We have a customer who patrols power lines and pipelines with its own crews, and pays for every bent leg and burnt motor itself. They want an all-electric fixed-wing drone that takes off and lands vertically from a clearing 5 m square, then flies an hour at about 90 km/h. Take-off mass is 25 kg at most, because of their permit, and they want 3 kg of payload within it, camera mount included. It runs on 45.6 V nominal. The camera is chosen: a round barrel 46 mm across and 54 long, 150 g, 12 V. The picture has to stay steady, turn at least 120° to either side of ahead, and go from the horizon to straight down.

It travels in a van, so nothing may be longer than 1.7 m when it's apart. Rigged, it must fit a shelter 3.6 m wide and 2.3 m deep. Two people should rig it in ten minutes with hand keys, and change a motor in the field in half an hour. Expect light rain, -10 to +40 °C, rough grass, and sites and flights up to 2,000 m above sea level. Someone beside the aircraft, and the pilot by radio, must each be able to cut all propulsion, even if the autopilot has hung.

We'd build 150 a year. Try to keep the build cost near €20,000 without the camera. We have a normal airframe shop: machining, sheet work, woodwork, plastics forming, printing, bonding and paint. Around us are suppliers for laminated parts, castings, forgings, mouldings, extrusions, wire work, springs and circuit boards. Use whatever makes sense, and tell me straight if something in this list doesn't fit.

**Design reasoning**

**An hour of flight, and a few minutes of hover**

The mass limit sets the hover load: 25 kg is 245 N, or 61 N on each of four rotors. A 24 inch disc has 0.29 m², so 61 N takes about 570 W ideally and 750 W at a fair efficiency. Four take 3 kW at the shafts and about 3.6 kW from the battery. A pure multicopter would need 3.6 kWh for the hour, or some 17 kg of cells. So a wing has to carry the flight.

Tilting two lift rotors forward would save the separate cruise motor, about 0.8 kg with its controller and propeller. It would also put a loaded pivot and an actuator in each boom, for the customer to maintain. I take four fixed lift rotors and a pusher.

Two 22.8 V, 32 Ah packs in series give 45.6 V and 1.46 kWh. If lift-to-drag is 12 with the lift propellers stopped, 90 km/h needs 20 N, or 510 W of thrust power. That is about 790 W at the shaft and 1 kW from the packs, avionics included. Three minutes of hover add 0.18 kWh, so about a fifth remains. The wing has about 0.82 m², and flies at a lift coefficient of 0.8 at sea level. Much below 75 km/h the rotors must help.

**Motors against their loads**

At 4,200 rpm, 750 W is 1.7 N m; the lift motor gives 2 N m steadily and 3.5 at its peak. By the square of the speed, 6,000 rpm would give 125 N at sea level; with sagging packs I count on 108, still to be tested. At 2,000 m that falls to 88 N, 1.4 times the hover load. For the structure I take 130 N per rotor, about the thrust at peak torque. The pusher needs about 1.2 N m at 6,500 rpm and has 1.8.

An aileron, 610 by 50, sees about 14 N at 100 km/h. At a third of its chord that is 0.24 N m, against 0.6 steadily from the servo. In the turret, 0.35 kg lying 5 mm off the tilt axis asks 0.017 N m of a 0.06 N m motor. Roll turns less, and pan has 0.15.

**Booms that hang under the wing**

The rotors hang below their pods, so that the slower inflow, and not the wake, passes the boom. They stand 1,030 apart across and 1,116 fore and aft, which keeps each disc clear of hull and wing in plan, by 50 mm or more.

Each boom's spar is a 7075 tube, 24 by 1.3. From a front motor to the nearer wing screw is 524 mm, so 130 N makes 68 N m. On 499 mm³ that is 136 MPa, against a yield of about 500. Hover makes 64; fatigue at the hardpoints has to be worked out. Its only holes are for 3 mm cross pins, on the neutral axis. A carbon boom moulded to shape would be lighter, but dearer. The motor plates are milled from 6061 in one piece with the tube's socket, because a weld would lie where the rotor shakes it most.

One front rotor pushing alone twists the wing by 77 N m about its joiner. A 45° carbon sleeve under the inner skins takes this to the root, where joiner and rear pin, 69 mm apart, react it with 1.1 kN. The joiner is carbon, 25 by 20. At 3 g the wing bends it by about 205 N m, or 226 MPa.

**Skins for 150 aircraft**

Laminated shells would save mass, but each needs hours of lay-up. The price decides: fuselage, wing and boom skins are vacuum-formed ASA, 1.5, 0.6 and 0.9 thick, made as halves that leave their tools freely. Such thin wing skin needs support, so it is bonded to foam cores with cells of 32 by 115 at most, or 44 across under the carbon sleeve. Shut cells would stand 22 kPa over the air at 2,000 m, or 80 N on one cell's skin. Grooves let them breathe.

Frames and shelves are laser-cut plywood; in the hull, the shelves' tenons locate the frames. Fittings with pockets, hubs and pilot holes are sintered PA12, which needs no tools at this volume. The tail panels are printed in ASA, standing on end. They bend across their layers, so their skins are 1.4. The pod belly is worth a tool: one injection mould serves all four pods, 600 pieces a year, with wells and vents formed in.

**Coming apart in the van**

Wings, booms, tail and tail cone come off. A wing is longest: 1,465, plus 70 of projecting pin. Toggle latches draw wings and cone home; two M6 screws hold each boom, and two M5 the tail.

The latches can't carry the tail. On the ground the aircraft stands on two legs and its ventral fin, and a 3 g landing puts a little over a fifth of 736 N, some 166 N, on the fin, or 94 N m at the joint. Two latches of 90 N, 60 below the crown, resist about 11. So the cone slides onto a carbon spigot, 50 by 46, which sees 27 MPa. Its play of 0.06 over 85 mm is 0.04°.

The legs are one 7075 bow, 6 thick and 44 wide at its clamps. A 3 g landing on one leg gives about 280 MPa, and yield is near 500; which sink speed makes 3 g must be settled before release. The bow has no holes; straps clamp it on rubber, and it changes with four screws.

**Camera**

Pan, tilt and roll motors, without gears, aim the camera, which sits in a 110 mm ball. Four isolators of 2 N/mm carry about 0.7 kg, which puts it near 17 Hz, against 70 for the rotors. The turret's deck unscrews through the belly hatch.

**Power, leads and the stop**

All five motors at their peak draw about 325 A. Main plug and power switch bear 250 A, and 400 A for a minute. Each motor has a 70 A fuse and two 4 mm² cores, with floating sockets at the joints. The switch's enable loop runs through latching buttons on the hull and under each wing tip and a relay in the radio, not through the autopilot. A tip's button looks outboard from a printed boss, bedded in silicone, and its lead lies in a groove of the foam cores. Servos and avionics are tapped ahead of the switch, so a cut leaves steering. Two hoses run from the pitot to the airspeed sensor.

**Building and mending it**

Frames, floor and shelves go together first, and the shells close round them. Each wing is built on its lower skin: spar, ribs and cores, then the upper skin. Booms close round their tubes. The avionics boxes go into the closed hull through its hatches, and come out the same way.

For a lift motor, four screws free the propeller, three the pod belly, and four under caps on the crown the motor and controller. The pusher draws out aft on four screws. A worn boom socket comes down with its carrier, on two screws.

**Against the brief**

- 25 kg with 3 kg of payload: missed. I estimate 26.8 kg before epoxy and paint, so about 1.2 kg of payload fits, less what those weigh. Laminated shells would win back mass at a higher price; a smaller battery would cost flight time. The formed skins weigh about 2.8 kg in all, so laminated ones can't save 1.8 kg plus the epoxy and paint. A question to the customer, to be settled before release: is less than 1.2 kg enough, or may the flight be over 20 minutes shorter?
- An hour at 90 km/h: to be tested, since the drag is my assumption and the sum is for 25 kg.
- 45.6 V: met, two packs of 22.8 V.
- Shelter, 3.6 m by 2.3 m: met, 3.2 m by 2.05 m from the front rotors' discs to the pusher's shaft.
- Clearing: 0.9 m stays free at each wing tip; holding the spot in wind is to be tested.
- Longest piece 1.7 m: met, 1.54 m.
- Camera: met, its 46 mm barrel lies in a hollow 49 wide, and the turret driver gives 12 V.
- Camera travel, 120° each way: met, 150° each way and 90° down. The legs cross the picture about 35° to each side; the customer must say whether that hides too much.
- Steady picture: to be tested.
- Rigging in ten minutes, motor in thirty: to be tested.
- Rain, heat and cold: to be tested. The nose and top hatches have lip seals and the keel drains, but air openings let some water in. The lift controllers may run 35 K over the air, so 75 °C at +40, to be checked against their maker's limit. At -10 °C the packs sag and hold less; whether they need warming isn't shown.
- 2,000 m: thrust and climb to be tested. At +40 °C the air there has 0.72 of its sea-level density: a rotor gives 78 N, 1.3 times the hover load, and the 75 km/h become 88. A faster cruise or a larger wing may be needed.
- Cutting propulsion by radio: met, by the loop.
- Cutting it by hand: met, by a stop button in the same loop under each wing tip. The hull's button sits about 200 mm from a rear rotor's disc, too close to reach for safely while the rotors turn; those at the tips are 0.84 m from the nearest disc, and pressed inboard. Pressed down, 1.4 m outside the line from foot to fin, 26 N would tip the aircraft, whose 245 N act only 0.15 m inside it; pressed inboard, 0.31 m over the ground, it takes 118 N. The loop passes the root plugs, so a loose one stops all motors; the switch must ride out a brief flicker, of a length still to be found.
- Rough grass: to be tested. The ball hangs 63 mm over the ground and the pusher's tip passes at 32, just behind the fin's foot. Taller growth or stones will touch them, so legs and fin must grow to suit the customer's sites.
- Build cost: not costed; parts and shop hours must be priced before release. Formed skins, plywood, untooled nylon and the shared pod mould serve it.

One weakness remains by choice: with four rotors, losing one in hover means losing the aircraft. Eight would cure that, but the mass is already over. The fall could kill, so the autopilot must be set (the model doesn't have this yet) to stop the other three at once when a lift controller reports a stopped or racing motor, or falls silent, as it does when its fuse blows or its plug works loose. Keeping the crew clear of the fall is still missed: before release, the radius that they keep outside while the rotors carry, in transition too, wider than the clearing, must be worked out from height, speed and wind. The model has neither that radius nor the customer's answer on payload: it still has the full battery.

design.py (build123d, millimetres) builds the pieces and their assembly, and ends with product, the parts list, where each made piece names the folder of its shop programs. Its other words: bodies: what moves as one, the first standing still; joins: how the copies of a body hold; joints: a tree, each at 0 in the pose drawn; loops: pins that close a linkage; cables: drawn only; order: each copy with the way it comes from, and how far; show: about six seconds of the product at work; yearly: how many are made in a year; spec: the ratings, loads, sizes and flows of such a product; drives: what moves each axis; tools: tool points with their payload; balances: it walks, flies, swims or balances. Part 1 of 6:

FILE: design.py
"""Lift-and-cruise aircraft: four hanging lift rotors, a pusher, five control surfaces and a three-axis turret.

x runs toward the left wing tip, y aft from the nose, z up from the floor. Shells and their fittings are built at
their stations in the airframe; flat pieces and units are built about their own origin.
"""
import math
from bisect import bisect
from functools import cache

from build123d import *


# ================================================================ sizes
BOND = 0.15  # bond line
SEAM = 0.09  # half the bond line between two half shells
SKIN, WING_SKIN, BOOM_SKIN = 1.5, 0.6, 0.9
LINING, WING_LINING, BOOM_LINING = SKIN + BOND, WING_SKIN + BOND, BOOM_SKIN + BOND
SEAM_STRIP, BOOM_STRIP = (26, 0.4), (14, 0.4)  # width and thickness of the strips that lap the seams inside
PLY, RIB_PLY = 4, 3
PRINT_WALL, FIN_WALL = 1, 1.4  # the thicker for the fin and the belly plate, which take the landing
TAIL_SKIN = 1.4  # the tail panels bend across their layers
FAR = 400  # reach of a cut that goes right through

# Bodies of egg section. Rows: station y, half width, keel z, crown z.
FULLNESS, EGG, DRAFT = 2.3, 0.1, 0.05
HULL = [(4, 9, 227, 251), (30, 34, 212, 286), (70, 60, 197, 314), (130, 91, 180, 340), (220, 122, 164, 368),
        (330, 135, 155, 391), (450, 132, 152, 404), (600, 121, 153, 407), (750, 103, 159, 397), (900, 85, 172, 380),
        (1050, 67, 189, 360), (1215, 53, 208, 342), (1400, 44, 223, 324), (1600, 37, 230, 314), (1800, 34, 236, 310)]
NOSE_Y, JOINT_Y, TAIL_END_Y = HULL[0][0], 1215, HULL[-1][0]
PYLON = [(1448, 8, 300, 318), (1480, 23, 285, 330), (1515, 29, 280, 342), (1600, 30, 278, 347), (1700, 27, 280, 344), (1778, 12, 290, 336)]
BOOM_X, ROTOR_Y, ROTOR_PITCH = 515, 698, 1116  # ROTOR_Y lies midway between the front and the rear rotors
POD_Y = ROTOR_Y - ROTOR_PITCH / 2
BOOM_ARM = [(42, 6, 233, 244), (55, 21, 226, 253), (85, 39, 221, 261), (140, 52, 220, 267), (195, 41, 227, 269),
            (250, 24, 237, 270), (310, 21, 242, 274), (420, 21, 250, 282)]
BOOM = [*BOOM_ARM, (520, 21, 256, 289), (600, 21, 256, 304), (670, 21, 256, 319), (760, 21, 256, 322), (850, 21, 256, 313),
        (915, 21, 254, 292), *[(2 * ROTOR_Y - y, *row) for y, *row in reversed(BOOM_ARM)]]

# Aerofoil surfaces. Stations: x, z, slope of the span in degrees, leading edge y, chord.
WING_FOIL = (0.13, 0.04, WING_SKIN + SEAM)  # NACA 4413: thickness, camber, half the trailing edge
TAIL_FOIL = (0.095, 0, 0.6)
FIN_FOIL = (0.11, 0, 0.8)
WING_Z, ROOT_X, TIP_X = 306, 134, 1450
WING_ROOT, WING_END = (ROOT_X, WING_Z, 0, 560, 347), (TIP_X, WING_Z, 0, 712, 173)
WING_TIP = [WING_END, (1490, 310, 9, 718, 167), (1525, 319, 18, 730, 159), (1556, 332, 27, 755, 139),
            (1579, 346, 36, 797, 105), (1593, 358, 44, 848, 61), (1599, 365, 48, 886, 28)]
FAIRING_SWELL, FAIRING_FOOT = 16, (115, 0.14, 0.4)  # the fillet runs out on a plane inside the hull: x at the wing's nose, and its fall aft and upward
TAIL_Z, TAIL_DIHEDRAL, TAIL_SPLIT = 335, 11.5, 40  # a centre piece, two panels and two tips, bonded
TAIL_ROOT = (0, TAIL_Z, TAIL_DIHEDRAL, 1497, 286)
TAIL_END = (425, TAIL_Z + 425 * math.tan(math.radians(TAIL_DIHEDRAL)), TAIL_DIHEDRAL, 1669, 129)
TAIL_TIP = [TAIL_END, (444, 427, 20, 1682, 119), (459, 436, 36, 1713, 95), (468, 447, 50, 1760, 58), (472, 455, 56, 1800, 27)]
TAIL_TENON = 12
FIN_ROOT, FIN_END = (0, 200, -90, 1548, 222), (0, 50, -90, 1696, 109)
FIN_FLARE = [(0, 248, -90, 1440, 345), (0, 232, -90, 1484, 291), (0, 216, -90, 1524, 246), FIN_ROOT]
FIN_TOE = [FIN_END, (0, 30, -90, 1716, 95), (0, 12, -90, 1738, 77)]
FIN_SHOE = [(0, 12 - BOND, -90, 1738, 77), (0, 4, -90, 1753, 59), (0, 0, -90, 1772, 34)]
FIN_DRAIN = (3, 12, 1)  # diameter, length, and height over the hollow's floor

# Hatches, as seen from the side: corners y, z, radius.
HATCH_GAP, RIM_OUT, NOSE_RIM_OUT = 0.5, 12, 8
NOSE_HATCH = [(41, 350, 0), (113, 271, 18), (503, 346, 28), (503, 450, 0), (41, 450, 0)]
NOSE_OPENINGS = [[(114, 450, 0), (122, 283, 12), (466, 349, 18), (466, 450, 0)]]  # in the rim under the hatch
TOP_HATCH = [(862, 420, 0), (868, 340, 18), (1154, 303, 18), (1154, 420, 0)]
TOP_OPENINGS = [[(872, 420, 0), (877, 349, 12), (916, 344, 12), (916, 420, 0)], [(942, 420, 0), (942, 341, 12), (1128, 316, 12), (1128, 420, 0)]]
BELLY_HATCH = [(536, 120, 0), (536, 238, 18), (780, 238, 18), (780, 120, 0)]
BELLY_OPENINGS = [[(546, 120, 0), (546, 214, 12), (768, 214, 12), (768, 120, 0)]]
NOSE_LEVER, BELLY_LEVER = (63, 478), (696, 227)  # x, y and y, z
KNOB_Y, TOP_SCREW_Y = 929, 1140
TONGUE_Y, TONGUE, TONGUE_LEAN, TONGUE_HOLE = 98, (6, 11), 25, 14.5  # diameter and length; it leans aft from upright
SEAL_TAIL, SEAL_LIP, SEAL_SQUEEZE = (4, 1), 3, 0.5  # width and thickness under the rim, width in the opening
NUT_HOLE, NUT_SINKS = 9, (2.3, 2.7, 2.9)  # depth of the nut blocks at the levers, the knob and the top screw

# Frames and shelves: a frame's station is its front face, a shelf's height its underside
BAY_FRONT_Y, BAY_REAR_Y, SPAR_FRAME_Y, REAR_FRAME_Y, AFT_FRAME_Y = 150, 518, 708, 818, 1168
TAIL_FRAME_Y, MOTOR_FRAME_Y = 1560, 1674
FLOOR_Z, SHELF_Z = 196, 258
TENON, FRAME_WEB, DRAIN = 22, 16, 7  # rain that enters with the cooling air runs along the keel and out round the turret
FLOOR_TENON, POWER_TENON, AVIONICS_TENON = 26, 55, 28
RAIL, RAIL_X, DECK_SCREW_Y = 8, 60, (580, 750)
PACK, PACK_Y, STRAP_Y, STRAP, PACK_PAD = (95, 215, 90), 320, (265, 375), (25, 1.5), (180, 40, 1.5)
PACK_STOP, STOP_PEGS = (150, 20, 18, 2.5), (10, (-50, 0, 50))  # width, foot, height and wall; diameter and places
BACKUP, BACKUP_Y = (76, 32, 28), 173
BOARD, BOARD_Z, BOARD_HOLES, BOARD_THICK, STANDOFF = (150, 110), 274, (138, 98), 2.4, 10  # upright, on the front of the bay's rear frame
BOARD_CORNER, BOARD_HOLE = 4, 3.2
TERMINALS = {"plus": (14, -36), "minus": (-14, -36), "tap": (-28, -40), "stop": (28, -40), "backup": (42, 29), "regulator": (-48, -49),
             "left wing": (60, 35), "right wing": (-60, 35), "avionics": (46, 48), "tail": (-52, 48), "turret": (-41, 35)}
OUTLETS, OUTLET_V, OUTLET_PITCH, OUTLET_H, HEADER_H = {"front left": 50, "rear left": 26, "pusher": 0, "rear right": -26, "front right": -50}, 14, 11, 16, 10
SPAR_RIB_X, SPAR_RIB = 62, (46, 26)  # height of the rib and of its tenons
# Bought boxes: width, length, height, and the spacing of their two holes or lugs across the width
RADAR, AIRSPEED, TURRET_DRIVER, PUSHER_ESC = (56, 44, 14, 40), (26, 22, 12, 16), (50, 40, 14, 38), (36, 76, 20, 24)
AUTOPILOT, RECEIVER, RADIO, LUG = (60, 95, 32, 72), (50, 64, 18, 62), (54, 84, 22, 66), (14, 2)
POWER_SWITCH, REGULATOR = (76, 56, 26, 92), (60, 36, 14, 74)
RADAR_AT, AIRSPEED_AT, HOSE_AT = (0, 284), (52, 238), (-48, 232)  # x, z on the front frame; the radar looks over the pitot and its bush
REGULATOR_Y, SWITCH_Y, DRIVER_Y, AUTOPILOT_Y, RECEIVER_Y, RADIO_Y, PUSHER_ESC_Y = 487, 582, 735, 900, 1000, 1098, 1731
# Bought connectors: width, depth, and the lengths of the socket, the plug and the plug's nose
MAIN_PLUG, POWER_PLUG, JOINT_PLUG, SIGNAL_PLUG = (54, 26, 44, 36, 20), (32, 14, 16, 10, 10), (36, 18, 16, 10, 10), (20, 10, 10, 8, 6)
MAIN_PLUG_Z, MAIN_SOCKET_OUT, MAIN_FLANGE, MAIN_SCREWS = 348, 30, (82, 7), 68  # how far it stands out of its frame; width and thickness
PLUG_FLANGE, PLUG_GAP, PLUG_FLOAT = (2, 1.5), 0.25, 0.8  # overhang and thickness; how far each face stays behind the joint
MAIN_LEAD, MOTOR_LEAD, FLEX = 10, 4.4, 0.5  # 25 mm2; 4 mm2, silicone; the turret's flat leads

# Fittings on the skin
PITOT_D, PITOT_BORE, PITOT_OUT, PITOT_IN, PITOT_TIP, PITOT_Z, PITOT_DROOP = 10, 6, 105, 26, 26, 238.5, 4
NOSE_BUSH = 22  # across its boss
STATIC_HOLE, STATIC_BACK, PITOT_CAP, PITOT_LINE = 1.2, 50, (14, 5, 12), (2.4, 1.6, 125, 14)  # the cap's diameter, socket and length; brass tube and its two lengths
AERIALS = [(541, 412), (792, 398), (1185, 350)]  # y, and the height of the seat: front helix, rod, rear helix
HELIX_D, HELIX_H, ROD_H, SMA_HOLE = 27.5, 59, 140, 6.5  # SMA socket, 1/4-36 thread
SEAT_D, SPARE_SEAT, SPARE_COVER = 28, (27, 396), (22, 1)  # how far the spare seat lies behind the rod, and its height; its cover's diameter and height
PUCK_D, PUCK_H, PUCK_Y, PUCK_Z, PUCK_LEAD_Y, PUCK_BRACKET = 54, 17, (1013, 1088), 373, 956, 40
TAPE, LEAD_TAPE = 0.3, [(-18, 965, 0), (38, 968, 0), (34, 990, 0), (28, 992, 0), (28, 1004, 0), (34, 1005, 0), (28, 1105, 0), (20.5, 1112, 0), (20.5, 988, 0), (-18, 980, 0)]
BLADE_AERIAL, BLADE_LEAD, ARMING = (1108, 241), (1081, 277), (1000, 285)  # y, z
SPARE_LEAD, BLANK_PLUG = (1055, 279), (5, 8, 0.8)  # y, z of a second lead's hole on the left, which is blanked; the hole, the plug's head and its height
PUCK_GROMMET, BLADE_GROMMET = (10, 7, 14, 2), (5, 3, 8, 1.5)  # hole, bore, flange and its thickness
BLISTER_Y, BLISTER_Z, BLISTER_SLOPE, ALTIMETER = 1145, 188, 6.5, (40, 56, 9)
VENT_Y, VENT_PITCH, VENT_Z, VENT, VENT_LEAN = 1646, 14, 270, (27, 6), 118
LEG_THICK, LEG_Z = 6, 143.5
LEG_BENDS = [(29, -24, 36), (34, 82, 36), (8, 14, 560)]  # the flat ahead of each bend, its angle downward and its inside radius
LEG_CLAMP, LEG_STRAP, LEG_BOLTS, LEG_NUT = 19, (14, 70, 4), 56, 17  # along the sloping flat; the nuts' seat over the leg
LEG_PAD, PAD_SQUEEZE, LEG_RIB = (18, 42, 3), 0.5, (5, 7)
LEG_TOP_Y, LEG_FOOT_Y, FOOT_R = (424, 468), (368, 396), 5

# Wing structure and field joints
SPAR_Y, SPAR_Z, SLEEVE_D, JOINER_D, SLEEVE_END, JOINER_END, SPAR_THICK = 735, WING_Z + 11, 28, 25, 760, 598, 3
JOINER_BUFFER = (24, 3)  # takes up the joiner's play at each end
JOINER_WALL, JOINER_PLAY, SPAR_PLUG, SPAR_TONGUE = 2.5, 2, (14, 3, 2, 1.4), (24.6, 40, 60)  # seats, floor, collar and wall; depth, run-out and its radius
PIN_Y, PIN_Z, PIN_D, PIN_BORE, PIN_IN = 804, WING_Z + 10, 11.95, 6, 70
PIN_SLEEVE, PIN_SLEEVE_END, PIN_SEAT = (17, 11), ROOT_X - 0.5, (12, 74)  # the tube and its ends; the size and depth to which each is reamed, H7
POTTING = 0.4  # room round the pins and their sleeve: a master jig sets their distance from the joiner while the epoxy cures
AILERON_RIB_X, SPIGOT_X, CORE_START, CORE_END = 815, 1437, 200, 0.9  # the foam begins at this x, and ends at this share of the chord
CORE_CELL, INNER_CELL, CORE_WALL, CORE_DRAFT = (32, 115), 44, 3.5, 1  # the widest and longest that the skin spans; the widest under the torque sleeve
CORE_STRINGERS = (672, 798)  # walls stand at these y: ahead of the front rotor's leads, and behind the servo's
CORE_VENT, CORE_VENT_END = (4, WING_Z + 1), 8  # the grooves by which the cells breathe: width and z, and how far from an edge they end
NOSE_VENT_Y = SPAR_Y - 11  # the one that runs along the nose core
TORQUE_SLEEVE, NOSE_TAPE = 0.3, (0.05, 0.3)  # thickness; share of the chord and thickness
LOOM_Y, LOOM_Z, SERVO_LOOM = (695, 775), 318, (790, 310)  # to the front and the rear rotor; y and z
STOP_LOOM, STOP_BUTTON, STOP_BOSS = (823, 310), (1550, 772, 312), (16, 12.2, 1460)  # y and z of the lead to the wing tip; the button's seat; its boss: outside, bore and inner end
LOOM_WAVE = 10  # the leads lie in a wave in each cell, which pays out when a boom socket is drawn down
CARRIER, CARRIER_SCREWS, LEAD_WELL = (52, 11.5, 2), [(-25, 8), (-25, -8)], 7  # its cover's reach inboard, half width and depth; width of the well above it
CABLE_HOLE = 10  # takes a nylon bush
JOINT_PLUG_Y, BOOM_PLUG_Z, TAIL_PLUG_Y, TAIL_PLUG_Z, FIN_LEAD_Y = 1303, (298.5, 301.5), 1615, 325, 1590
SPIGOT_TUBE, SPIGOT_SLEEVE, SPIGOT_CAP = (50, 46), (53, 50.06), (3, 8)  # ground carbon tubes, outside and inside; the cap's nose and shank
RING_Y, RING_BAND, RING_PLATE, RING_HUB = (AFT_FRAME_Y + PLY + BOND, JOINT_PLUG_Y + JOINT_PLUG[3]), 1.2, 2.5, (1.5, 12)  # the two rings' far ends; a hub's wall and length
CLOCK_PIN, CLOCK_HOLE, CLOCK_Z, CLOCK_OUT = (6, 32), 6.03, 322, 18  # keeps the cone from rolling; it enters before the plug does
AIR_HOLES = [(17, 234, 21), (19, 313, 16)]  # x, z and diameter, on each side
ROOT_WEB, BOOM_WEB, BOOM_RIB = 8, 8, 40
WING_LATCHES = [(643, 327, 0), (843, 317, 10.5)]  # y, z and slope of the seat
LATCH_X, CONE_LATCH = 148, (40, 1235, 282)
LATCH_POCKET, LATCH_HOOK, LATCH_HOLES, CATCH_HOLES = (-47, 31, 12), 17, (-8, -22), (7, 5)
LATCH_PILOT = (2.3, 9.2)
BOOM_SCREWS, HARDPOINT_Z, HARDPOINT = [(664, 337), (842, 325)], 309, 12  # y and the height of the bush; M6
HARDPOINT_RING = 15.2  # radius of the eye round the boom tube
HARDPOINT_KEY, LEAD_IN = (7, 12.5, 4), 1  # a lug on each tenon's outboard side: from and to across, and its height over the seat
TENON_PLAY = (0.3, (0.3, 1.3))  # on each side, across and fore and aft: the front pocket locates, and the rear one is a slot
BUSH_COLLAR, BUSH_D, BUSH_BORES = (14, 7), 11, (6.6, 7.4)
TAIL_SCREWS, TAIL_INSERT_Z = [(1557, 349), (1676, 347)], 325  # y and the height of the seat; M5
BOOM_LOW, BOOM_HIGH = 231, 295  # the formed halves end at these heights
TUBE_D, TUBE_WALL, TUBE_Z, TUBE_LEVEL, TUBE_SLOPE, TUBE_BEND, TUBE_START = 24, 1.3, 274, 172, 4.3, 300, 196
TUBE_SEAT, CROSS_PIN, MOUNT_PIN = TUBE_D + 0.2, (3, 26), 17  # reamed for epoxy; spring pins; from the tube's end

# Rotors
LIFT_D, LIFT_H, LIFT_Z, LIFT_PCD, MOUNT_PLATE, MOTOR_HOLE = 84, 37, 243, 35, 3, 4.5  # motor, height over its hub, mounting face
LIFT_ESC, ESC_FINS = (11, 4.5), (48, 24, 1)  # the controller's height and its fins'; their number, inner radius and thickness
MOTOR_FAN = (12, 16, 4)  # outlets in the bell's rim: number, width and height
PLATE_Z = LIFT_Z + LIFT_ESC[0]
PLATE_START, PLATE_HALF, PLATE_EARS, PLATE_CORNER = 84, 18, (100, 210), 4.5  # it reaches the skin ahead of the first y and behind the second
SOCKET_Y, SOCKET_Z, SOCKET_HALF, SOCKET_BEVEL, SOCKET_ROOT = (184, 230), (235.8, 265.4), 13.6, 6.5, 1.5  # the block that takes the tube
PLATE_RIB, RIB_TOP = [(122, 6.5), (160, 6.5)], 263.4  # y and half width
BELLY_WALL, BELLY_END, WELL_TOP, WELL_DRAFT = 1.5, 210, 234, 1.5
BELLY_SCREWS, BELLY_SEAT, BELLY_THREAD = [(14, 89, PLATE_Z), (-14, 89, PLATE_Z), (0, 190, SOCKET_Z[0])], 2, 5.5  # M3
BELLY_VENT, BELLY_VENTS = 5, [(0, 56, 89), (7.5, 58, 81), (15, 63, 81), (0, 198, 206), (9.5, 188, 205), (17, 185, 199)]  # width; x, on each side, and both ends
LIFT_BELL, PUSHER_BELL, PUSHER_SHAFT = 32, 56, 31
PUSHER_D, PUSHER_H, PUSHER_Y, PUSHER_Z, PUSHER_PCD, FIREWALL = 60, 66, 1786, 273, 30, 6
FIREWALL_HUB, FIREWALL_ARM, FIREWALL_TURNS, FIREWALL_THREAD = 46, 10, (24, 118), 8  # its screws lie so many degrees from the crown
MOTOR_RING, RING_SEAT = (34, 2), (8, 3, 2.5)  # length and wall; a seat's length ahead of its arm, its cheeks and its height
BRACKET, BRACKET_Z, BRACKET_BEND, BRACKET_Y, BRACKET_TOP = (36, 3), 245, 8, 1712, 290  # width and thickness, underside, inside radius, its two ends
LIFT_HUB, PUSHER_HUB, HUB_D, PROP_BORE, PROP_PCD, CLAMP_PLATE, CAP_D, CAP_HEAD = 10, 16, 32, 10, 23, 3, 9, 15
ROTOR_ANGLES = (84, 74, 88, 60)
PUSHER_ANGLE = 27
# Blade rows: radius, chord, pitch angle, thickness.
LIFT_BLADE = [(12, 20, 0, 8), (40, 31, 14, 7), (85, 62, 19, 5), (150, 58, 13, 4), (220, 47, 9, 3), (280, 35, 7, 2.2), (305, 18, 6, 1.4)]
PUSHER_BLADE = [(10, 18, 0, 13), (45, 25, 38, 9), (100, 40, 27, 5), (160, 35, 17, 3.5), (215, 23, 13, 2.2), (241, 11, 11, 1.4)]

# Control surfaces
AILERON_X, AILERON_CHORD, RUDDERVATOR_X, RUDDERVATOR_SHARE = (820, 1430), 50, (58, 412), 0.72
RUDDER_ENDS = [(1713, 196), (1756, 56)]  # y, z
STRIP, STRIP_THICK, HINGE_GAP, NOSE_BEVEL = 16, 0.3, 0.5, 33
SERVO_ARM, HORN, LINK, ARM_X, BALL_X = 18, 22, 48, (3, 6), 10  # linkage
# Each servo: its place along the hinge, the tilt of its cover against the hinge plane, and its depth under the hinge.
AILERON_BAY, RUDDERVATOR_BAY, RUDDER_BAY = (-125, 14.9, 8), (-60, 7, 6), (-45, 5, 8)
SERVO_LUGS, COVER, COVER_Z, COVER_THICK = [(-10, -26), (-10, 12)], (-40, 15, -36, 22), -5.8, 1
COVER_HOLES = [(x, y) for x in (COVER[0] + 3, COVER[1] - 3) for y in (COVER[2] + 3, COVER[3] - 3)]

# Turret
TURRET_Y, TURRET_Z, TURRET_R, TURRET_PAN, SLICE, WINDOW_D = 641, 118, 55, 54, 29.5, 41
BUFFER, BUFFER_PITCH, TURRET_PLATE, YOKE_TOP = 15, (80, 106), 2, 66
PAN_MOTOR, SMALL_MOTOR = (46, 29, 26, 3), (35, 18, 18, 2.5)  # diameter, height, screw circle, thread
CAMERA_D, CAMERA_Y, CAMERA_PCD, BALL_WALL = 46, (-44, 10), 40.4, 5
TILT_BEARING, AXLE, AXLE_FLANGE, AXLE_FLOAT = (12, 21, 5), (14.5, 1, 6), (20, 2), 0.5  # 6801; the axle's collar, its length and bore
BEARING_SEAT = (21.03, 3.9, 18.6)  # reamed size and depth; bore of the shoulder
MOTOR_PILOT, BALL_SPIGOT, PRINT_PLAY = 1, (6, 1.2), 0.35
TILT_SEAT = SLICE - MOTOR_PILOT + SMALL_MOTOR[1]
YOKE_SCREWS, BALL_SCREW_Z, CHEEK_SEAT = [(x, y) for x in (24, -24) for y in (-38, 38)], 40, 3


# ================================================================ fair curves and lofts
def fair(rows, at):
    """The row at a station, on smooth curves through the given rows."""
    steps = [b[0] - a[0] for a, b in zip(rows, rows[1:])]
    k = min(max(bisect([r[0] for r in rows], at) - 1, 0), len(rows) - 2)
    t, row = (at - rows[k][0]) / steps[k], []
    for column in list(zip(*rows))[1:]:
        rates = [(b - a) / h for a, b, h in zip(column, column[1:], steps)]
        inner = [(p * g + q * h) / (h + g) for p, q, h, g in zip(rates, rates[1:], steps, steps[1:])]
        slopes = [2 * rates[0] - inner[0], *inner, 2 * rates[-1] - inner[-1]]
        a, b, p, q = column[k], column[k + 1], slopes[k] * steps[k], slopes[k + 1] * steps[k]
        row.append((1 + 2 * t) * (1 - t) ** 2 * a + t * (1 - t) ** 2 * p + t * t * (3 - 2 * t) * b + t * t * (t - 1) * q)
    return row


def spaced(a, b, count, bias=1.0):
    """Values from a to b; a bias over 1 crowds them toward a."""
    return [a + (b - a) * (k / (count - 1)) ** bias for k in range(count)]


def root_of(rising, low, high):
    """Where a rising function passes zero."""
    for _ in range(24):
        low, high = ((low + high) / 2, high) if rising((low + high) / 2) < 0 else (low, (low + high) / 2)
    return low


def spline(points):
    return Edge.make_spline(points, parameters=list(range(len(points))))


def ring(a, b=None):
    """A closed wire: one curve and its chord, or two curves that run side by side."""
    gaps = [(a @ 1, a @ 0)] if b is None else [(a @ 1, b @ 1), (b @ 0, a @ 0)]
    joins = [[Edge.make_line(p, q)] if (p - q).length > 1e-4 else [] for p, q in gaps]
    return Wire([a, *joins[0]] if b is None else [a, *joins[0], b, *joins[1]])


def hull_spot(rows, y, turn):
    """A point on the left side of an egg-section body: turn is 0 at the crown and pi at the keel."""
    half, keel, crown = fair(rows, y)
    radius = (abs(math.sin(turn)) ** FULLNESS + abs(math.cos(turn)) ** FULLNESS) ** (-1 / FULLNESS)
    s, c = radius * math.sin(turn), radius * math.cos(turn)
    return Vector(half * s * (1 - EGG * c), y, (keel + crown) / 2 + (crown - keel) / 2 * c * (1 - DRAFT * s))


def hull_normal(rows, y, turn):
    along = hull_spot(rows, y + 0.1, turn) - hull_spot(rows, y - 0.1, turn)
    return (hull_spot(rows, y, turn + 0.01) - hull_spot(rows, y, turn - 0.01)).cross(along).normalized()


def hull_inside(rows, y, turn, inset):
    """The point of the section at y that lies inset under the skin."""
    normal = hull_normal(rows, y, turn)
    across = Vector(normal.X, 0, normal.Z)
    return hull_spot(rows, y, turn) - across * (inset / across.length**2)


def hull_points(rows, y, inset=0.0, seam=0.0):
    points = [hull_inside(rows, y, turn, inset) for turn in spaced(0, math.pi, 17)]
    return [Vector(seam, y, points[0].Z), *points[1:-1], Vector(seam, y, points[-1].Z)]


def turn_at(rows, y, z, inset=0.0):
    return root_of(lambda turn: z - hull_inside(rows, y, turn, inset).Z, 0, math.pi)


def half_width(rows, y, z0, z1, inset):
    """The room at y for a plate between two heights."""
    return min(hull_inside(rows, y, turn_at(rows, y, z, inset), inset).X for z in (z0, z1))


def skin_plane(rows, y, turn, lift=0.0):
    """The plane that touches the skin there; its z points outward and its x aft."""
    normal = hull_normal(rows, y, turn)
    return Plane(hull_spot(rows, y, turn) + normal * lift, x_dir=Vector(0, 1, 0) - normal * normal.Y, z_dir=normal)


def both_sides(points):
    return ring(spline(points), spline([Vector(-p.X, p.Y, p.Z) for p in points]))


def hull(rows, y0, y1, inset=0.0, step=30, bias=1.0):
    """The solid body from y0 to y1, inset under its skin."""
    stations = spaced(y0, y1, max(round(abs(y1 - y0) / step), 3) + 1, bias)
    return Solid.make_loft([both_sides(hull_points(rows, y, inset)) for y in stations])


def half_shell(rows, stations, wall):
    """The left half of a body's skin."""
    return Solid.make_loft([ring(*[spline(hull_points(rows, y, d, SEAM)) for d in (0, wall)]) for y in stations])


def between(a, b, share):
    """The aerofoil station a share of the way from a to b."""
    return tuple(p + (q - p) * share for p, q in zip(a, b))


def wing_at(x):
    return between(WING_ROOT, WING_END, (x - ROOT_X) / (TIP_X - ROOT_X))


def tail_at(x):
    return between(TAIL_ROOT, TAIL_END, x / TAIL_END[0])


def fin_at(z):
    return between(FIN_ROOT, FIN_END, (FIN_ROOT[1] - z) / (FIN_ROOT[1] - FIN_END[1]))


def foil_flat(foil, chord, u):
    """A NACA four-digit section: u runs from -1 at the trailing edge along the underside, round the nose at 0, to 1."""
    thick, camber, edge = foil
    f = u * u
    half = 5 * thick * (0.2969 * abs(u) - 0.126 * f - 0.3516 * f**2 + 0.2843 * f**3 - 0.1036 * f**4)
    mean = camber * (f * (0.8 - f) / 0.16 if f < 0.4 else (0.2 + 0.8 * f - f * f) / 0.36)
    return Vector(chord * f, chord * mean + math.copysign(chord * half + edge * f, u))


def foil_spot(foil, station, u, inset=0.0):
    x, z, slope, lead, chord = station
    along = (foil_flat(foil, chord, u + 1e-4) - foil_flat(foil, chord, u - 1e-4)).normalized()
    flat = foil_flat(foil, chord, u) + Vector(along.Y, -along.X) * inset
    return Vector(x - flat.Y * math.sin(math.radians(slope)), lead + flat.X, z + flat.Y * math.cos(math.radians(slope)))


def foil_points(foil, station, side, inset=0.0, fore=0.0, aft=1.0):
    """One face of a section, between two shares of its chord; side is 1 above and -1 below."""
    return [foil_spot(foil, station, side * u, inset) for u in spaced(math.sqrt(fore), math.sqrt(aft), 15, 1 if fore else 1.3)]


def foil_wire(foil, station, inset=0.0, fore=0.0, aft=1.0):
    return ring(*[spline(foil_points(foil, station, side, inset, fore, aft)) for side in (1, -1)])


def foil_body(foil, stations, inset=0.0, fore=0.0, aft=1.0):
    return Solid.make_loft([foil_wire(foil, s, inset, fore, aft) for s in stations])


def foil_at(foil, station, y, side, inset=0.0):
    """The point of a section's upper or lower face at y."""
    return foil_spot(foil, station, side * root_of(lambda u: foil_spot(foil, station, side * u, inset).Y - y, 0, 1), inset)


def blade(rows, hand):
    """One propeller blade along x; hand is 1 if it screws toward +z when it turns anticlockwise about z."""
    wires = []
    for radius, chord, pitch, thick in rows:
        section = foil_wire((thick / chord, 0.02, 0.3), (radius, 0, 0, -0.42 * chord, chord))
        wires.append(section.rotate(Axis.X, -pitch))
    solid = Solid.make_loft(wires)
    return solid.mirror(Plane.XZ) if hand > 0 else solid


# ================================================================ plain features
def block(x0, x1, y0, y1, z0, z1, radius=0.0):
    """A box by its limits, with its upright edges rounded."""
    solid = Solid.make_box(x1 - x0, y1 - y0, z1 - z0, Plane((x0, y0, z0)))
    return solid.fillet(radius, solid.edges().filter_by(Axis.Z)) if radius else solid


def slab(x=(-4 * FAR, 4 * FAR), y=(-FAR, 5 * FAR), z=(-FAR, 2 * FAR)):
    return block(*x, *y, *z)


def rod(d, a, b):
    a, b = Vector(a), Vector(b)
    return Solid.make_cylinder(d / 2, (b - a).length, Plane(a, z_dir=b - a))


def post(d, z0, z1, x=0.0, y=0.0):
    return Solid.make_cylinder(d / 2, z1 - z0, Plane((x, y, z0)))


def bore_x(d, y, z, x0=-4 * FAR, x1=4 * FAR):
    return rod(d, (x0, y, z), (x1, y, z))


def cut(*shapes):
    add(list(shapes), mode=Mode.SUBTRACT)


def keep(*shapes):
    add(shapes[0].fuse(*shapes[1:]) if shapes[1:] else shapes[0], mode=Mode.INTERSECT)


def circle_of(pcd, count=4, start=45):
    return [(pcd / 2 * math.cos(a), pcd / 2 * math.sin(a)) for a in (math.radians(start + 360 * k / count) for k in range(count))]


def outline(corners, grow=0.0):
    """A face from corners (u, v, radius), grown outward."""
    with BuildSketch() as sketch:
        Polygon(*[c[:2] for c in corners], align=None)
        for u, v, radius in corners:
            if radius:
                fillet(sketch.vertices().sort_by_distance((u, v, 0))[0], radius)
        if grow:
            offset(amount=grow, kind=Kind.INTERSECTION)
    return sketch.face()


def across(face, x0=-FAR, x1=FAR):
    """A side view, drawn in y and z, carried across the aircraft."""
    return Solid.extrude(Plane.YZ.offset(x0) * face, (x1 - x0, 0, 0))


def about(place, shape):
    """A shape that was built in the airframe, about its own origin."""
    with BuildPart() as part:
        add(place.inverse() * shape)
    return part.part


def mirrored(make):
    with BuildPart() as part:
        add(make().mirror(Plane.YZ))
    return part.part


def twin(place, even="x"):
    """The same place on the right side, for a piece that is symmetric along its own axis `even`."""
    plane = Plane(place)
    origin, x, z = (Vector(-v.X, v.Y, v.Z) for v in (plane.origin, plane.x_dir, plane.z_dir))
    return Plane(origin, x_dir=-x if even == "x" else x, z_dir=-z if even == "z" else z).location


def pair(*places, even="x"):
    return [*places, *[twin(place, even) for place in places]]


def facing(origin, z_dir, x_dir=None):
    return Plane(origin, x_dir=x_dir, z_dir=z_dir).location


def hinge_place(a, b, behind):
    """The middle of a hinge from a to b: x along it, y toward a point behind, z out of the face that carries the strip."""
    return facing((a + b) / 2, (b - a).cross(behind - a), b - a)


class Control:
    """A control surface's hinge, and the four-bar linkage from its servo."""

    def __init__(self, a, b, behind, bay):
        along, self.tilt, depth = bay
        self.hinge, self.half = hinge_place(a, b, behind), (b - a).length / 2
        self.along, self.frame = along, self.hinge * Location((along, 0, 0), (self.tilt, 0, 0))
        fall = depth + SERVO_ARM - HORN
        self.servo = self.frame * Pos(0, -math.sqrt(LINK**2 - fall**2), -depth)
        self.arm_ball, self.horn_ball = self.servo * Pos(BALL_X, 0, -SERVO_ARM), self.frame * Pos(BALL_X, 0, -HORN)
        self.link = self.arm_ball * Rot(math.degrees(math.asin(fall / LINK)), 0, 0)


def aileron_edge(x, ahead=AILERON_CHORD):
    return sum(wing_at(x)[3:]) - ahead


def tail_spot(x, share):
    return foil_spot(TAIL_FOIL, tail_at(x), math.sqrt(share), STRIP_THICK)


def firewall_screw(turn):
    """On the skin, with z square to it in the firewall's plane."""
    y, turn = PUSHER_Y - FIREWALL / 2, math.radians(turn)
    normal = hull_normal(HULL, y, turn)
    return facing(hull_spot(HULL, y, turn), (normal.X, 0, normal.Z), (0, 1, 0))


def leg_path():
    """The middle of the bow's left half, seen from the front: (length along it, x, z, heading) at the end of each stretch."""
    path = [(0, 0, LEG_Z, 0)]
    for flat, angle, radius in LEG_BENDS:
        middle = math.copysign(radius + LEG_THICK / 2, angle)
        path.append(leg_on(path[-1], flat))
        path.append(leg_on(path[-1], math.radians(angle) * middle, middle))
    return [*path, leg_on(path[-1], (FOOT_R - path[-1][2]) / math.sin(math.radians(path[-1][3])))]


def leg_on(start, length, radius=None):
    s, x, z, heading = start
    a = math.radians(heading)
    if radius is None:
        return s + length, x + length * math.cos(a), z + length * math.sin(a), heading
    b = a - length / radius
    return s + length, x + radius * (math.sin(a) - math.sin(b)), z + radius * (math.cos(b) - math.cos(a)), math.degrees(b)


def leg_place(spot):
    """x along the leg, y aft, z out of its upper face."""
    return Location((spot[1], 0, spot[2]), (0, -spot[3], 0))


# ================================================================ places
AILERON = Control(*[foil_at(WING_FOIL, wing_at(x), aileron_edge(x), 1, -0.17) for x in AILERON_X],
                  Vector(AILERON_X[0], aileron_edge(AILERON_X[0], 0), WING_Z + 2.5), AILERON_BAY)
RUDDERVATOR = Control(*[tail_spot(x, RUDDERVATOR_SHARE) for x in RUDDERVATOR_X], tail_spot(RUDDERVATOR_X[0], RUDDERVATOR_SHARE + 0.01), RUDDERVATOR_BAY)
RUDDER = Control(*[foil_at(FIN_FOIL, fin_at(z), y, 1, 0.45) for y, z in RUDDER_ENDS],
                 foil_at(FIN_FOIL, fin_at(RUDDER_ENDS[0][1]), RUDDER_ENDS[0][0] + 2, 1, 0.43), RUDDER_BAY)
LEG = leg_path()
LEG_Y = sum(LEG_TOP_Y) / 2
LEG_CLAMP_AT = leg_place(leg_on(LEG[2], LEG_CLAMP)) * Pos(0, LEG_Y, LEG_THICK / 2)  # on the bow's upper face
LEG_BOLTS_AT = pair(*[LEG_CLAMP_AT * Pos(0, side * LEG_BOLTS / 2, 0) for side in (-1, 1)])
NOSE_LEVER_AT = skin_plane(HULL, NOSE_LEVER[1], root_of(lambda t: hull_spot(HULL, NOSE_LEVER[1], t).X - NOSE_LEVER[0], 0, 1.5)).location
BELLY_LEVER_AT, BLADE_AT, BLADE_LEAD_AT, SPARE_LEAD_AT, ARMING_AT = (
    skin_plane(HULL, y, turn_at(HULL, y, z)).location for y, z in (BELLY_LEVER, BLADE_AERIAL, BLADE_LEAD, SPARE_LEAD, ARMING))
KNOB_AT, TOP_SCREW_AT, PUCK_LEAD_AT, TONGUE_HOLE_AT = (facing((0, y, fair(HULL, y)[2]), (0, fair(HULL, y - 0.5)[2] - fair(HULL, y + 0.5)[2], 1), (1, 0, 0)) for y in (KNOB_Y, TOP_SCREW_Y, PUCK_LEAD_Y, TONGUE_Y))
TONGUE_AT = Location((TONGUE_HOLE_AT * Pos(0, 0, -LINING - SKIN / 2)).position, (-TONGUE_LEAN, 0, 0))
PITOT_AT = Location((0, 0, PITOT_Z), (90 + PITOT_DROOP, 0, 0))
TAIL_PANEL_AT = Location((TAIL_SPLIT, TAIL_ROOT[3], tail_at(TAIL_SPLIT)[1]), (0, -TAIL_DIHEDRAL, 0))
WING_TIP_AT = Location((TIP_X, WING_END[3], WING_Z), (0, -WING_TIP[2][2], 0))
STOP_BUTTON_AT = facing(STOP_BUTTON, (1, 0, 0))
BLISTER_AT = Location((0, BLISTER_Y, BLISTER_Z), (BLISTER_SLOPE, 0, 0))
WING_LATCH_AT = [Location((LATCH_X, y, z), (-slope, 0, 180)) for y, z, slope in WING_LATCHES]
CONE_LATCH_AT = facing(CONE_LATCH, (1, 0, 0), (0, -1, 0))
# Connectors: z points from the socket to the plug.
ROOT_PLUGS = [facing((ROOT_X, y, LOOM_Z), (1, 0, 0), (0, 1, 0)) for y in LOOM_Y]
BOOM_PLUGS = [facing((BOOM_X, y, z), (0, 0, -1), (1, 0, 0)) for y, z in zip(LOOM_Y, BOOM_PLUG_Z)]
CLOCK_PIN_AT = facing((0, JOINT_Y + CLOCK_OUT, CLOCK_Z), (0, -1, 0))
JOINT_PLUG_AT = facing((0, JOINT_PLUG_Y, PUSHER_Z), (0, 1, 0), (1, 0, 0))
MAIN_PLUG_AT = facing((0, BAY_REAR_Y - MAIN_SOCKET_OUT, MAIN_PLUG_Z), (0, -1, 0), (1, 0, 0))
TAIL_PLUG_AT = facing((0, TAIL_PLUG_Y, TAIL_PLUG_Z), (0, 0, 1), (0, 1, 0))
BOOMS = [Pos(BOOM_X, 0, 0), Pos(-BOOM_X, 0, 0)]
REAR_END = Location((0, 2 * ROTOR_Y, 0), (0, 0, 180))
PODS = [boom * end for end in (Location(), REAR_END) for boom in BOOMS]
LIFT_MOTORS = [pod * Location((0, POD_Y, LIFT_Z), (180, 0, 0)) for pod in PODS]
LIFT_ROTORS = [Location(motor.position, (0, 0, angle)) for motor, angle in zip(LIFT_MOTORS, ROTOR_ANGLES)]
PUSHER_AT = Location((0, PUSHER_Y, PUSHER_Z), (-90, 0, 0))
FIREWALL_SCREWS = pair(*[firewall_screw(turn) for turn in FIREWALL_TURNS])
PUSHER_ROTOR = PUSHER_AT * Rot(0, 0, PUSHER_ANGLE)
TURRET = Location((0, TURRET_Y, TURRET_Z), (0, 0, TURRET_PAN))  # it looks along its own -y
PAN_AT = Location((0, TURRET_Y, FLOOR_Z + PLY + BUFFER), (180, 0, 0))
TILT_AT = facing((TILT_SEAT, 0, 0), (-1, 0, 0), (0, 1, 0))
BEARING_AT = facing((-SLICE - 1, 0, 0), (-1, 0, 0))
ROLL_AT = facing((0, CAMERA_Y[1] + TURRET_PLATE + SMALL_MOTOR[1], 0), (0, -1, 0), (1, 0, 0))
BUFFERS = [(a * BUFFER_PITCH[0] / 2, b * BUFFER_PITCH[1] / 2) for a in (1, -1) for b in (-1, 1)]
BOARD_POSTS = [(a * BOARD_HOLES[0] / 2, b * BOARD_HOLES[1] / 2) for a in (1, -1) for b in (-1, 1)]
BOARD_AT = facing((0, BAY_REAR_Y - STANDOFF, BOARD_Z), (0, -1, 0), (1, 0, 0))
STOPS = [Location((0, PACK_Y + side * (PACK[1] / 2 + 0.2), FLOOR_Z + PLY), (0, 0, 90 - 90 * side)) for side in (-1, 1)]  # y points away from the packs
DECK_SCREWS = [(side * RAIL_X, y) for side in (1, -1) for y in DECK_SCREW_Y]


# ================================================================ fuselage
SHELL_STATIONS = spaced(NOSE_Y, JOINT_Y - SEAM, 36, 1.5)
CONE_STATIONS = spaced(JOINT_Y + SEAM, TAIL_END_Y, 14)
NOSE_STATIONS, TOP_STATIONS, BELLY_STATIONS = spaced(54, 530, 18, 1.3), spaced(835, 1180, 14), spaced(510, 806, 12)
CONE_POCKET = (CONE_LATCH[1] - LATCH_POCKET[1], CONE_LATCH[1] - LATCH_POCKET[0], CONE_LATCH[2] - LATCH_POCKET[2], CONE_LATCH[2] + LATCH_POCKET[2])
SHELL_HOLES = [(SPAR_Y, SPAR_Z, SLEEVE_D + 0.4), (PIN_Y, PIN_Z, PIN_SLEEVE[0] + POTTING), *[(y, LOOM_Z, 18) for y in LOOM_Y]]


def window(u0, u1, v0, v1, radius=3):
    return outline([(u0, v0, radius), (u1, v0, radius), (u1, v1, radius), (u0, v1, radius)])


def vent_slots():
    with BuildSketch() as slots:
        with Locations(*[(VENT_Y + k * VENT_PITCH, VENT_Z) for k in (-1, 0, 1)]):
            SlotOverall(*VENT, rotation=VENT_LEAN)
    return slots.faces()


def shell_drilling(side):
    """Holes drilled in a fuselage half, as on the left: the place on the skin (z outward) and the diameter."""
    holes = [(Pos(0, y, fair(HULL, y)[2]), SMA_HOLE) for y, _ in AERIALS]
    holes += [(bolt * Pos(0, 0, 5) * Rot(180, 0, 0), 6.5) for bolt in LEG_BOLTS_AT[:2]]
    holes += [(facing((0, BLISTER_Y, fair(HULL, BLISTER_Y)[1]), (0, 0, -1)), 6.5)]
    return holes + ([(BLADE_LEAD_AT, BLADE_GROMMET[0]), (SPARE_LEAD_AT, BLANK_PLUG[0])] if side > 0 else [(ARMING_AT, 12.1)])


def cone_drilling():
    leads = [(Pos(0, TAIL_PLUG_Y, fair(HULL, TAIL_PLUG_Y)[2]), 8), (facing((0, FIN_LEAD_Y, fair(HULL, FIN_LEAD_Y)[1]), (0, 0, -1)), 8)]
    return leads + holes_at(FIREWALL_SCREWS[:2], 3.2)


@cache
def routed_shell():
    with BuildPart() as part:
        add(half_shell(HULL, SHELL_STATIONS, SKIN))
        cut(*[across(outline(hatch)) for hatch in (NOSE_HATCH, TOP_HATCH, BELLY_HATCH)])
        cut(across(window(*CONE_POCKET)), *[bore_x(d, y, z) for y, z, d in SHELL_HOLES])
    return part.part


def fuselage_shell(side):
    with BuildPart() as part:
        add(routed_shell())
        cut(*[place * post(d, -6, 6) for place, d in shell_drilling(side)])
    return part.part


def make_left_fuselage_shell():
    return fuselage_shell(1)


def make_right_fuselage_shell():
    return mirrored(lambda: fuselage_shell(-1))

@cache
def make_left_cone_shell():
    with BuildPart() as part:
        add(half_shell(HULL, CONE_STATIONS, SKIN))
        cut(across(window(*CONE_POCKET)), *[across(slot) for slot in vent_slots()])
        cut(*[place * post(d, -6, 6) for place, d in cone_drilling()])
    return part.part


def make_right_cone_shell():
    return mirrored(make_left_cone_shell)


def seam_strip(rows, y0, y1, side, lining=LINING, size=SEAM_STRIP, holes=()):
    """Laps both half shells inside the crown (side 1) or the keel (-1)."""
    def line(y, inset):
        curve = spline(hull_points(rows, y, inset)[::side])
        half = [curve @ t for t in spaced(0, root_of(lambda t: (curve @ t).X - size[0] / 2, 0, 0.5), 4)]
        return spline([*[Vector(-p.X, p.Y, p.Z) for p in half[:0:-1]], *half])

    with BuildPart() as part:
        loft([Face(ring(line(y, lining), line(y, lining + size[1]))) for y in spaced(y0, y1, round((y1 - y0) / 14))])
        for y in holes:
            cut(post(SMA_HOLE + 0.5, 0, 2 * FAR, 0, y))
    return part.part


def layer(stations, under=0.0, thick=SKIN):
    """A sheet all round the hull, so far under its outside."""
    outer, inner = (Solid.make_loft([both_sides(hull_points(HULL, y, inset)) for y in stations]) for inset in (under, under + thick))
    return outer - inner


class Panel:
    """A hatch, or the rim that is bonded under its opening. Holes: the place on the skin, and the diameter."""

    def __init__(self, stations, corners, holes, openings=(), grow=-HATCH_GAP):
        self.stations, self.corners, self.holes, self.openings, self.grow = stations, corners, holes, openings, grow
        self.under = LINING if openings else 0.0

    def build(self, *more):
        with BuildPart() as part:
            add(layer(self.stations, self.under))
            keep(across(outline(self.corners, self.grow)))
            cut(*[across(outline(opening)) for opening in self.openings], *[place * post(d, -8, 4) for place, d in self.holes], *more)
        return part.part


def holes_at(places, d):
    return [(place, d) for place in places]


NOSE_PANEL = Panel(NOSE_STATIONS, NOSE_HATCH, holes_at(pair(NOSE_LEVER_AT), 4.5))
TOP_PANEL = Panel(TOP_STATIONS, TOP_HATCH, [*holes_at((KNOB_AT, TOP_SCREW_AT), 4.5), (PUCK_LEAD_AT, PUCK_GROMMET[0])])
BELLY_PANEL = Panel(BELLY_STATIONS, BELLY_HATCH, holes_at(pair(BELLY_LEVER_AT), 4.5))
NOSE_RIM = Panel(NOSE_STATIONS, NOSE_HATCH, [*holes_at(pair(NOSE_LEVER_AT), NUT_HOLE), (TONGUE_HOLE_AT, TONGUE_HOLE)], NOSE_OPENINGS, NOSE_RIM_OUT)
TOP_RIM = Panel(TOP_STATIONS, TOP_HATCH, holes_at((KNOB_AT, TOP_SCREW_AT), NUT_HOLE), TOP_OPENINGS, RIM_OUT)
BELLY_RIM = Panel(BELLY_STATIONS, BELLY_HATCH, holes_at(pair(BELLY_LEVER_AT), NUT_HOLE), BELLY_OPENINGS, RIM_OUT)
TURRET_HOLE = 2 * TURRET_R + 10  # room to sway on its isolators


def make_nose_hatch():
    return NOSE_PANEL.build()


def make_top_hatch():
    return TOP_PANEL.build()


def make_belly_hatch():
    return BELLY_PANEL.build(post(TURRET_HOLE, 0, FLOOR_Z, 0, TURRET_Y))


def make_nose_rim():
    return NOSE_RIM.build()


def make_top_rim():
    return TOP_RIM.build()


def make_belly_rim():
    return BELLY_RIM.build()


def make_nut_block():
    """Holds a screw's insert under a rim or shelf."""
    with BuildPart() as part:
        with BuildSketch(Plane.XZ):
            Polygon((2.5, 0), (NUT_HOLE / 2 - 0.1, 0), (NUT_HOLE / 2 - 0.1, -1.2), (7, -1.2), (7, -3), (5, -9), (2.5, -9), align=None)
        revolve(axis=Axis.Z)
    return part.part


def hatch_seal(stations, opening):
    """Its tail sticks under the rim, and its lip stands in the opening against the hatch."""
    foot, lip = LINING + SKIN + 0.05, SKIN - SEAL_SQUEEZE
    with BuildPart() as part:
        add(layer(stations, lip, foot + SEAL_TAIL[1] - lip))
        keep(across(outline(opening, SEAL_TAIL[0])))
        cut(across(outline(opening, -SEAL_LIP)), layer(stations, 0, foot) - across(outline(opening, -0.2)))
    return part.part


def make_nose_seal():
    return hatch_seal(NOSE_STATIONS, NOSE_OPENINGS[0])


def make_front_top_seal():
    return hatch_seal(TOP_STATIONS, TOP_OPENINGS[0])


def make_rear_top_seal():
    return hatch_seal(TOP_STATIONS, TOP_OPENINGS[1])


def under_nose(inset):
    return hull(HULL, TONGUE_Y - 36, TONGUE_Y + 36, inset, 12)


def make_hatch_tongue():
    """Runs forward under the rim: with the levers tight, the nose hatch cannot lift in front."""
    d, length = TONGUE
    with BuildPart() as part:
        add(post(d, -length, length))
        chamfer(part.edges().sort_by(Axis.Z)[0], 1)
        keep(TONGUE_AT.inverse() * under_nose(LINING))
    return part.part


def make_tongue_socket():
    """Blind, so that rain stays out."""
    d, length = TONGUE
    with BuildPart() as part:
        add([post(d + 4.5, -length - 2.5, length), TONGUE_AT.inverse() * TONGUE_HOLE_AT * post(TONGUE_HOLE + 10, -6, 0)])
        keep(TONGUE_AT.inverse() * under_nose(LINING + SKIN + BOND))
        cut(post(d + 0.5, -length - 0.5, length))
    return part.part


def make_nose_bush():
    front = [Vector(6.4 * math.sin(turn), -3, PITOT_Z + 6.4 * math.cos(turn)) for turn in spaced(0, math.pi, 17)]
    with BuildPart() as part:
        loft([Face(both_sides(front)), Face(both_sides(hull_points(HULL, NOSE_Y - BOND)))])
        add(hull(HULL, NOSE_Y - BOND, 20, LINING + 0.1, 4) & PITOT_AT * post(NOSE_BUSH, -PITOT_IN, 10))
        cut(PITOT_AT * post(PITOT_D + 0.2, -PITOT_IN, 10))
    return part.part


STATIC_PORTS = [facing((x, y, PITOT_OUT - STATIC_BACK), (x, y, 0)) for x, y in circle_of(PITOT_D, 4, 0)[:2]]  # each goes through both walls
STATIC_NIPPLE = facing((PITOT_BORE / 2, 0, -PITOT_IN - 4), (1, 0, 0))


def make_pitot_tube():
    with BuildPart() as part:
        add(post(PITOT_D, -PITOT_IN, PITOT_OUT - PITOT_TIP))
        cut(post(PITOT_BORE, -PITOT_IN, PITOT_OUT), *[port * post(STATIC_HOLE, -PITOT_D - 1, 1) for port in STATIC_PORTS])
    return part.part


PITOT_PROFILE = [(PITOT_BORE / 2 - 0.03, -8), (PITOT_BORE / 2 - 0.03, 0), (PITOT_D / 2, 0), (3.2, PITOT_TIP - 2), (2, PITOT_TIP)]
PITOT_HOLE = 2.5


def make_pitot_tip():
    with BuildPart() as part:
        with BuildSketch(Plane.XZ):
            Polygon((PITOT_HOLE / 2, -8), *PITOT_PROFILE, (PITOT_HOLE / 2, PITOT_TIP), align=None)
        revolve(axis=Axis.Z)
    return part.part


def make_pitot_cap():
    """Closes the room between tube and inner line, and leads the static pressure out at the side."""
    d, socket_depth, length = PITOT_CAP
    with BuildPart() as part:
        add(post(d, -PITOT_IN - length, socket_depth - PITOT_IN))
        cut(post(PITOT_D + 0.2, -PITOT_IN - 0.1, 0), post(PITOT_BORE, 4 - PITOT_IN - length, 0))
        cut(post(PITOT_LINE[0] + 0.2, -FAR, 0), STATIC_NIPPLE * post(PITOT_LINE[0] + 0.2, -1, d))
    return part.part


def aerial_seat(k, spare=False):
    y, top = AERIALS[k]
    with BuildPart() as part:
        add(post(SEAT_D, top - 25, top, 0, y))
        if spare:
            (back, level), (cover, high) = SPARE_SEAT, SPARE_COVER
            add([post(SEAT_D, top - 25, level, 0, y + back), block(-SEAT_D / 2 + 2, SEAT_D / 2 - 2, y, y + back, top - 25, level), post(cover, level, level + high, 0, y + back)])
        cut(hull(HULL, y - 40, y + 60, -BOND))
        cut(post(SMA_HOLE, 0, top, 0, y), post(9.6, top - 2, top, 0, y))
    return part.part


def make_front_aerial_seat():
    return aerial_seat(0)


def make_rod_aerial_seat():
    return aerial_seat(1, spare=True)


def make_rear_aerial_seat():
    return aerial_seat(2)


def make_puck_bracket():
    with BuildPart() as part:
        add(block(-PUCK_BRACKET / 2, PUCK_BRACKET / 2, PUCK_Y[0] - 23, PUCK_Y[1] + 26, 335, PUCK_Z - 3, 8))
        add([post(36, PUCK_Z - 3, PUCK_Z, 0, y) for y in PUCK_Y])
        cut(hull(HULL, PUCK_Y[0] - 50, PUCK_Y[1] + 50, -BOND))
        cut(block(3 - PUCK_BRACKET / 2, PUCK_BRACKET / 2 - 3, PUCK_Y[0] + 19, PUCK_Y[1] - 19, 300, PUCK_Z - 5, 4), *[post(32, 300, PUCK_Z - 2, 0, y) for y in PUCK_Y])
    return part.part


def make_lead_tape():
    """Holds the pucks' leads down on the top hatch."""
    with BuildPart() as part:
        add(layer(TOP_STATIONS, -BOND - TAPE, TAPE))
        keep(Solid.extrude(outline(LEAD_TAPE), (0, 0, FAR)) & slab(z=(PUSHER_Z, FAR)))
    return part.part


def make_altimeter_seat():
    w, length, h = ALTIMETER
    with BuildPart() as part:
        add(block(-w / 2 - 7, w / 2 + 7, -length / 2 - 14, length / 2 + 14, 0, 24, 18))
        fillet(part.faces().sort_by(Axis.Z)[0].edges(), 4)
        cut(BLISTER_AT.inverse() * hull(HULL, BLISTER_Y - 60, BLISTER_Y + 60, -BOND))
        cut(block(-w / 2 - BOND, w / 2 + BOND, -length / 2 - BOND, length / 2 + BOND, 0, h, 4), post(8, 0, 30, 0, 1))
    return part.part


# ---------------------------------------------------------------- frames and shelves
def frame_face(y, thick=PLY, inset=LINING):
    """The hull's inside, in x and z, where a frame of that thickness stands at y."""
    middle = Vector(0, 0, sum(fair(HULL, y)[1:]) / 2)
    front, rear = ([Vector(p.X, 0, p.Z) for p in hull_points(HULL, at, inset)] for at in (y, y + thick))
    points = [min(both, key=lambda p: (p - middle).length) for both in zip(front, rear)]
    return Face(ring(*[spline([Vector(side * p.X, p.Z) for p in points]) for side in (-1, 1)]))


def tenons_at(x):
    return sorted({x, -x})


def frame(y, shelves, span=(0, 2 * FAR), bars=None, posts=(), holes=(), slots=(), notched=True, tab=None):
    """A frame between the heights of span, on which a tab may stand: a ring with cross bars and posts, a mortise for each tenon of its shelves, and notches for the seam strips."""
    with BuildPart() as part:
        with BuildSketch():
            add(frame_face(y))
            if bars:
                with BuildSketch(mode=Mode.SUBTRACT):
                    add(frame_face(y, inset=FRAME_WEB))
                    for low, high in bars:
                        with Locations((0, (low + high) / 2)):
                            Rectangle(FAR, high - low, mode=Mode.SUBTRACT)
                    for x, top in posts:
                        with Locations((x, top / 2)):
                            Rectangle(14, top, mode=Mode.SUBTRACT)
            if notched:
                with BuildSketch(mode=Mode.SUBTRACT):
                    Rectangle(SEAM_STRIP[0] + 1, 4 * FAR)
                    add(frame_face(y, inset=LINING + SEAM_STRIP[1] + 0.1), mode=Mode.SUBTRACT)
            with Locations((0, sum(span) / 2)):
                Rectangle(FAR, span[1] - span[0], mode=Mode.INTERSECT)
            if tab:
                with Locations((0, span[1])):
                    RectangleRounded(tab[0], 2 * (tab[1] - span[1]), 6)
            for z, spread in shelves:
                with Locations(*[(x, z + PLY / 2) for x in tenons_at(spread)]):
                    Rectangle(TENON + 0.2, PLY + 0.2, mode=Mode.SUBTRACT)
            for x, z, d in [*holes, (0, fair(HULL, y)[1] + LINING, DRAIN)]:
                with Locations((x, z)):
                    Circle(d / 2, mode=Mode.SUBTRACT)
            for x, z, w, h in slots:
                with Locations((x, z)):
                    Rectangle(w, h, mode=Mode.SUBTRACT)
        extrude(amount=PLY / 2, both=True, dir=(0, 0, 1))
    return part.part


def frame_at(y, thick=PLY):
    return Plane.XZ.offset(-y - thick / 2).location


def box_holes(unit, u, v, d=3.4):
    return [(u + side * unit[3] / 2, v, d) for side in (-1, 1)]


def make_bay_front_frame():
    holes = [*box_holes(RADAR, *RADAR_AT), *box_holes(AIRSPEED, *AIRSPEED_AT), (*HOSE_AT, 24), (0, HOSE_AT[1], 36)]
    return frame(BAY_FRONT_Y, [(FLOOR_Z, FLOOR_TENON)], (0, 262), holes=holes, tab=(RADAR[0], RADAR_AT[1] + 10))


RAIL_Z = FLOOR_Z + PLY + RAIL / 2
RAIL_BAR, RAIL_MORTISES = (0, RAIL_Z + 1.5 * RAIL), [(x, RAIL_Z, RAIL + 0.2, RAIL + 0.2) for x in tenons_at(RAIL_X)]


SPAR_BAR = (SPAR_Z - SPAR_RIB[1] / 2 - 6, SPAR_Z + SPAR_RIB[1] / 2 + 6)
SPAR_MORTISES = [(x, SPAR_Z, PLY + 0.2, SPAR_RIB[1] + 0.2) for x in tenons_at(SPAR_RIB_X)]


def make_bay_rear_frame():
    """Carries the power board and the main socket; the leads go aft through its windows."""
    holes = [*[(x, BOARD_Z + z, 3.4) for x, z in BOARD_POSTS], *[(x, MAIN_PLUG_Z, 4.5) for x in tenons_at(MAIN_SCREWS / 2)]]
    bars = [RAIL_BAR, (SHELF_Z - 10, SHELF_Z + 14), (BOARD_Z + BOARD_HOLES[1] / 2 - 7, MAIN_PLUG_Z + 20)]
    return frame(BAY_REAR_Y, [(FLOOR_Z, FLOOR_TENON), (SHELF_Z, POWER_TENON)], bars=bars, posts=[(x, MAIN_PLUG_Z) for x in tenons_at(BOARD_HOLES[0] / 2)],
                 holes=holes, slots=[(0, MAIN_PLUG_Z, MAIN_PLUG[0] + 0.4, MAIN_PLUG[1] + 0.4), *RAIL_MORTISES])


def make_spar_frame():
    return frame(SPAR_FRAME_Y, [(SHELF_Z, POWER_TENON)], (SHELF_Z - 7, 2 * FAR), [(0, SHELF_Z + 14), SPAR_BAR], slots=SPAR_MORTISES)


def make_rear_spar_frame():
    return frame(REAR_FRAME_Y, [(SHELF_Z, AVIONICS_TENON)], bars=[RAIL_BAR, (SHELF_Z - 9, SHELF_Z + 12), SPAR_BAR], slots=[*RAIL_MORTISES, *SPAR_MORTISES])
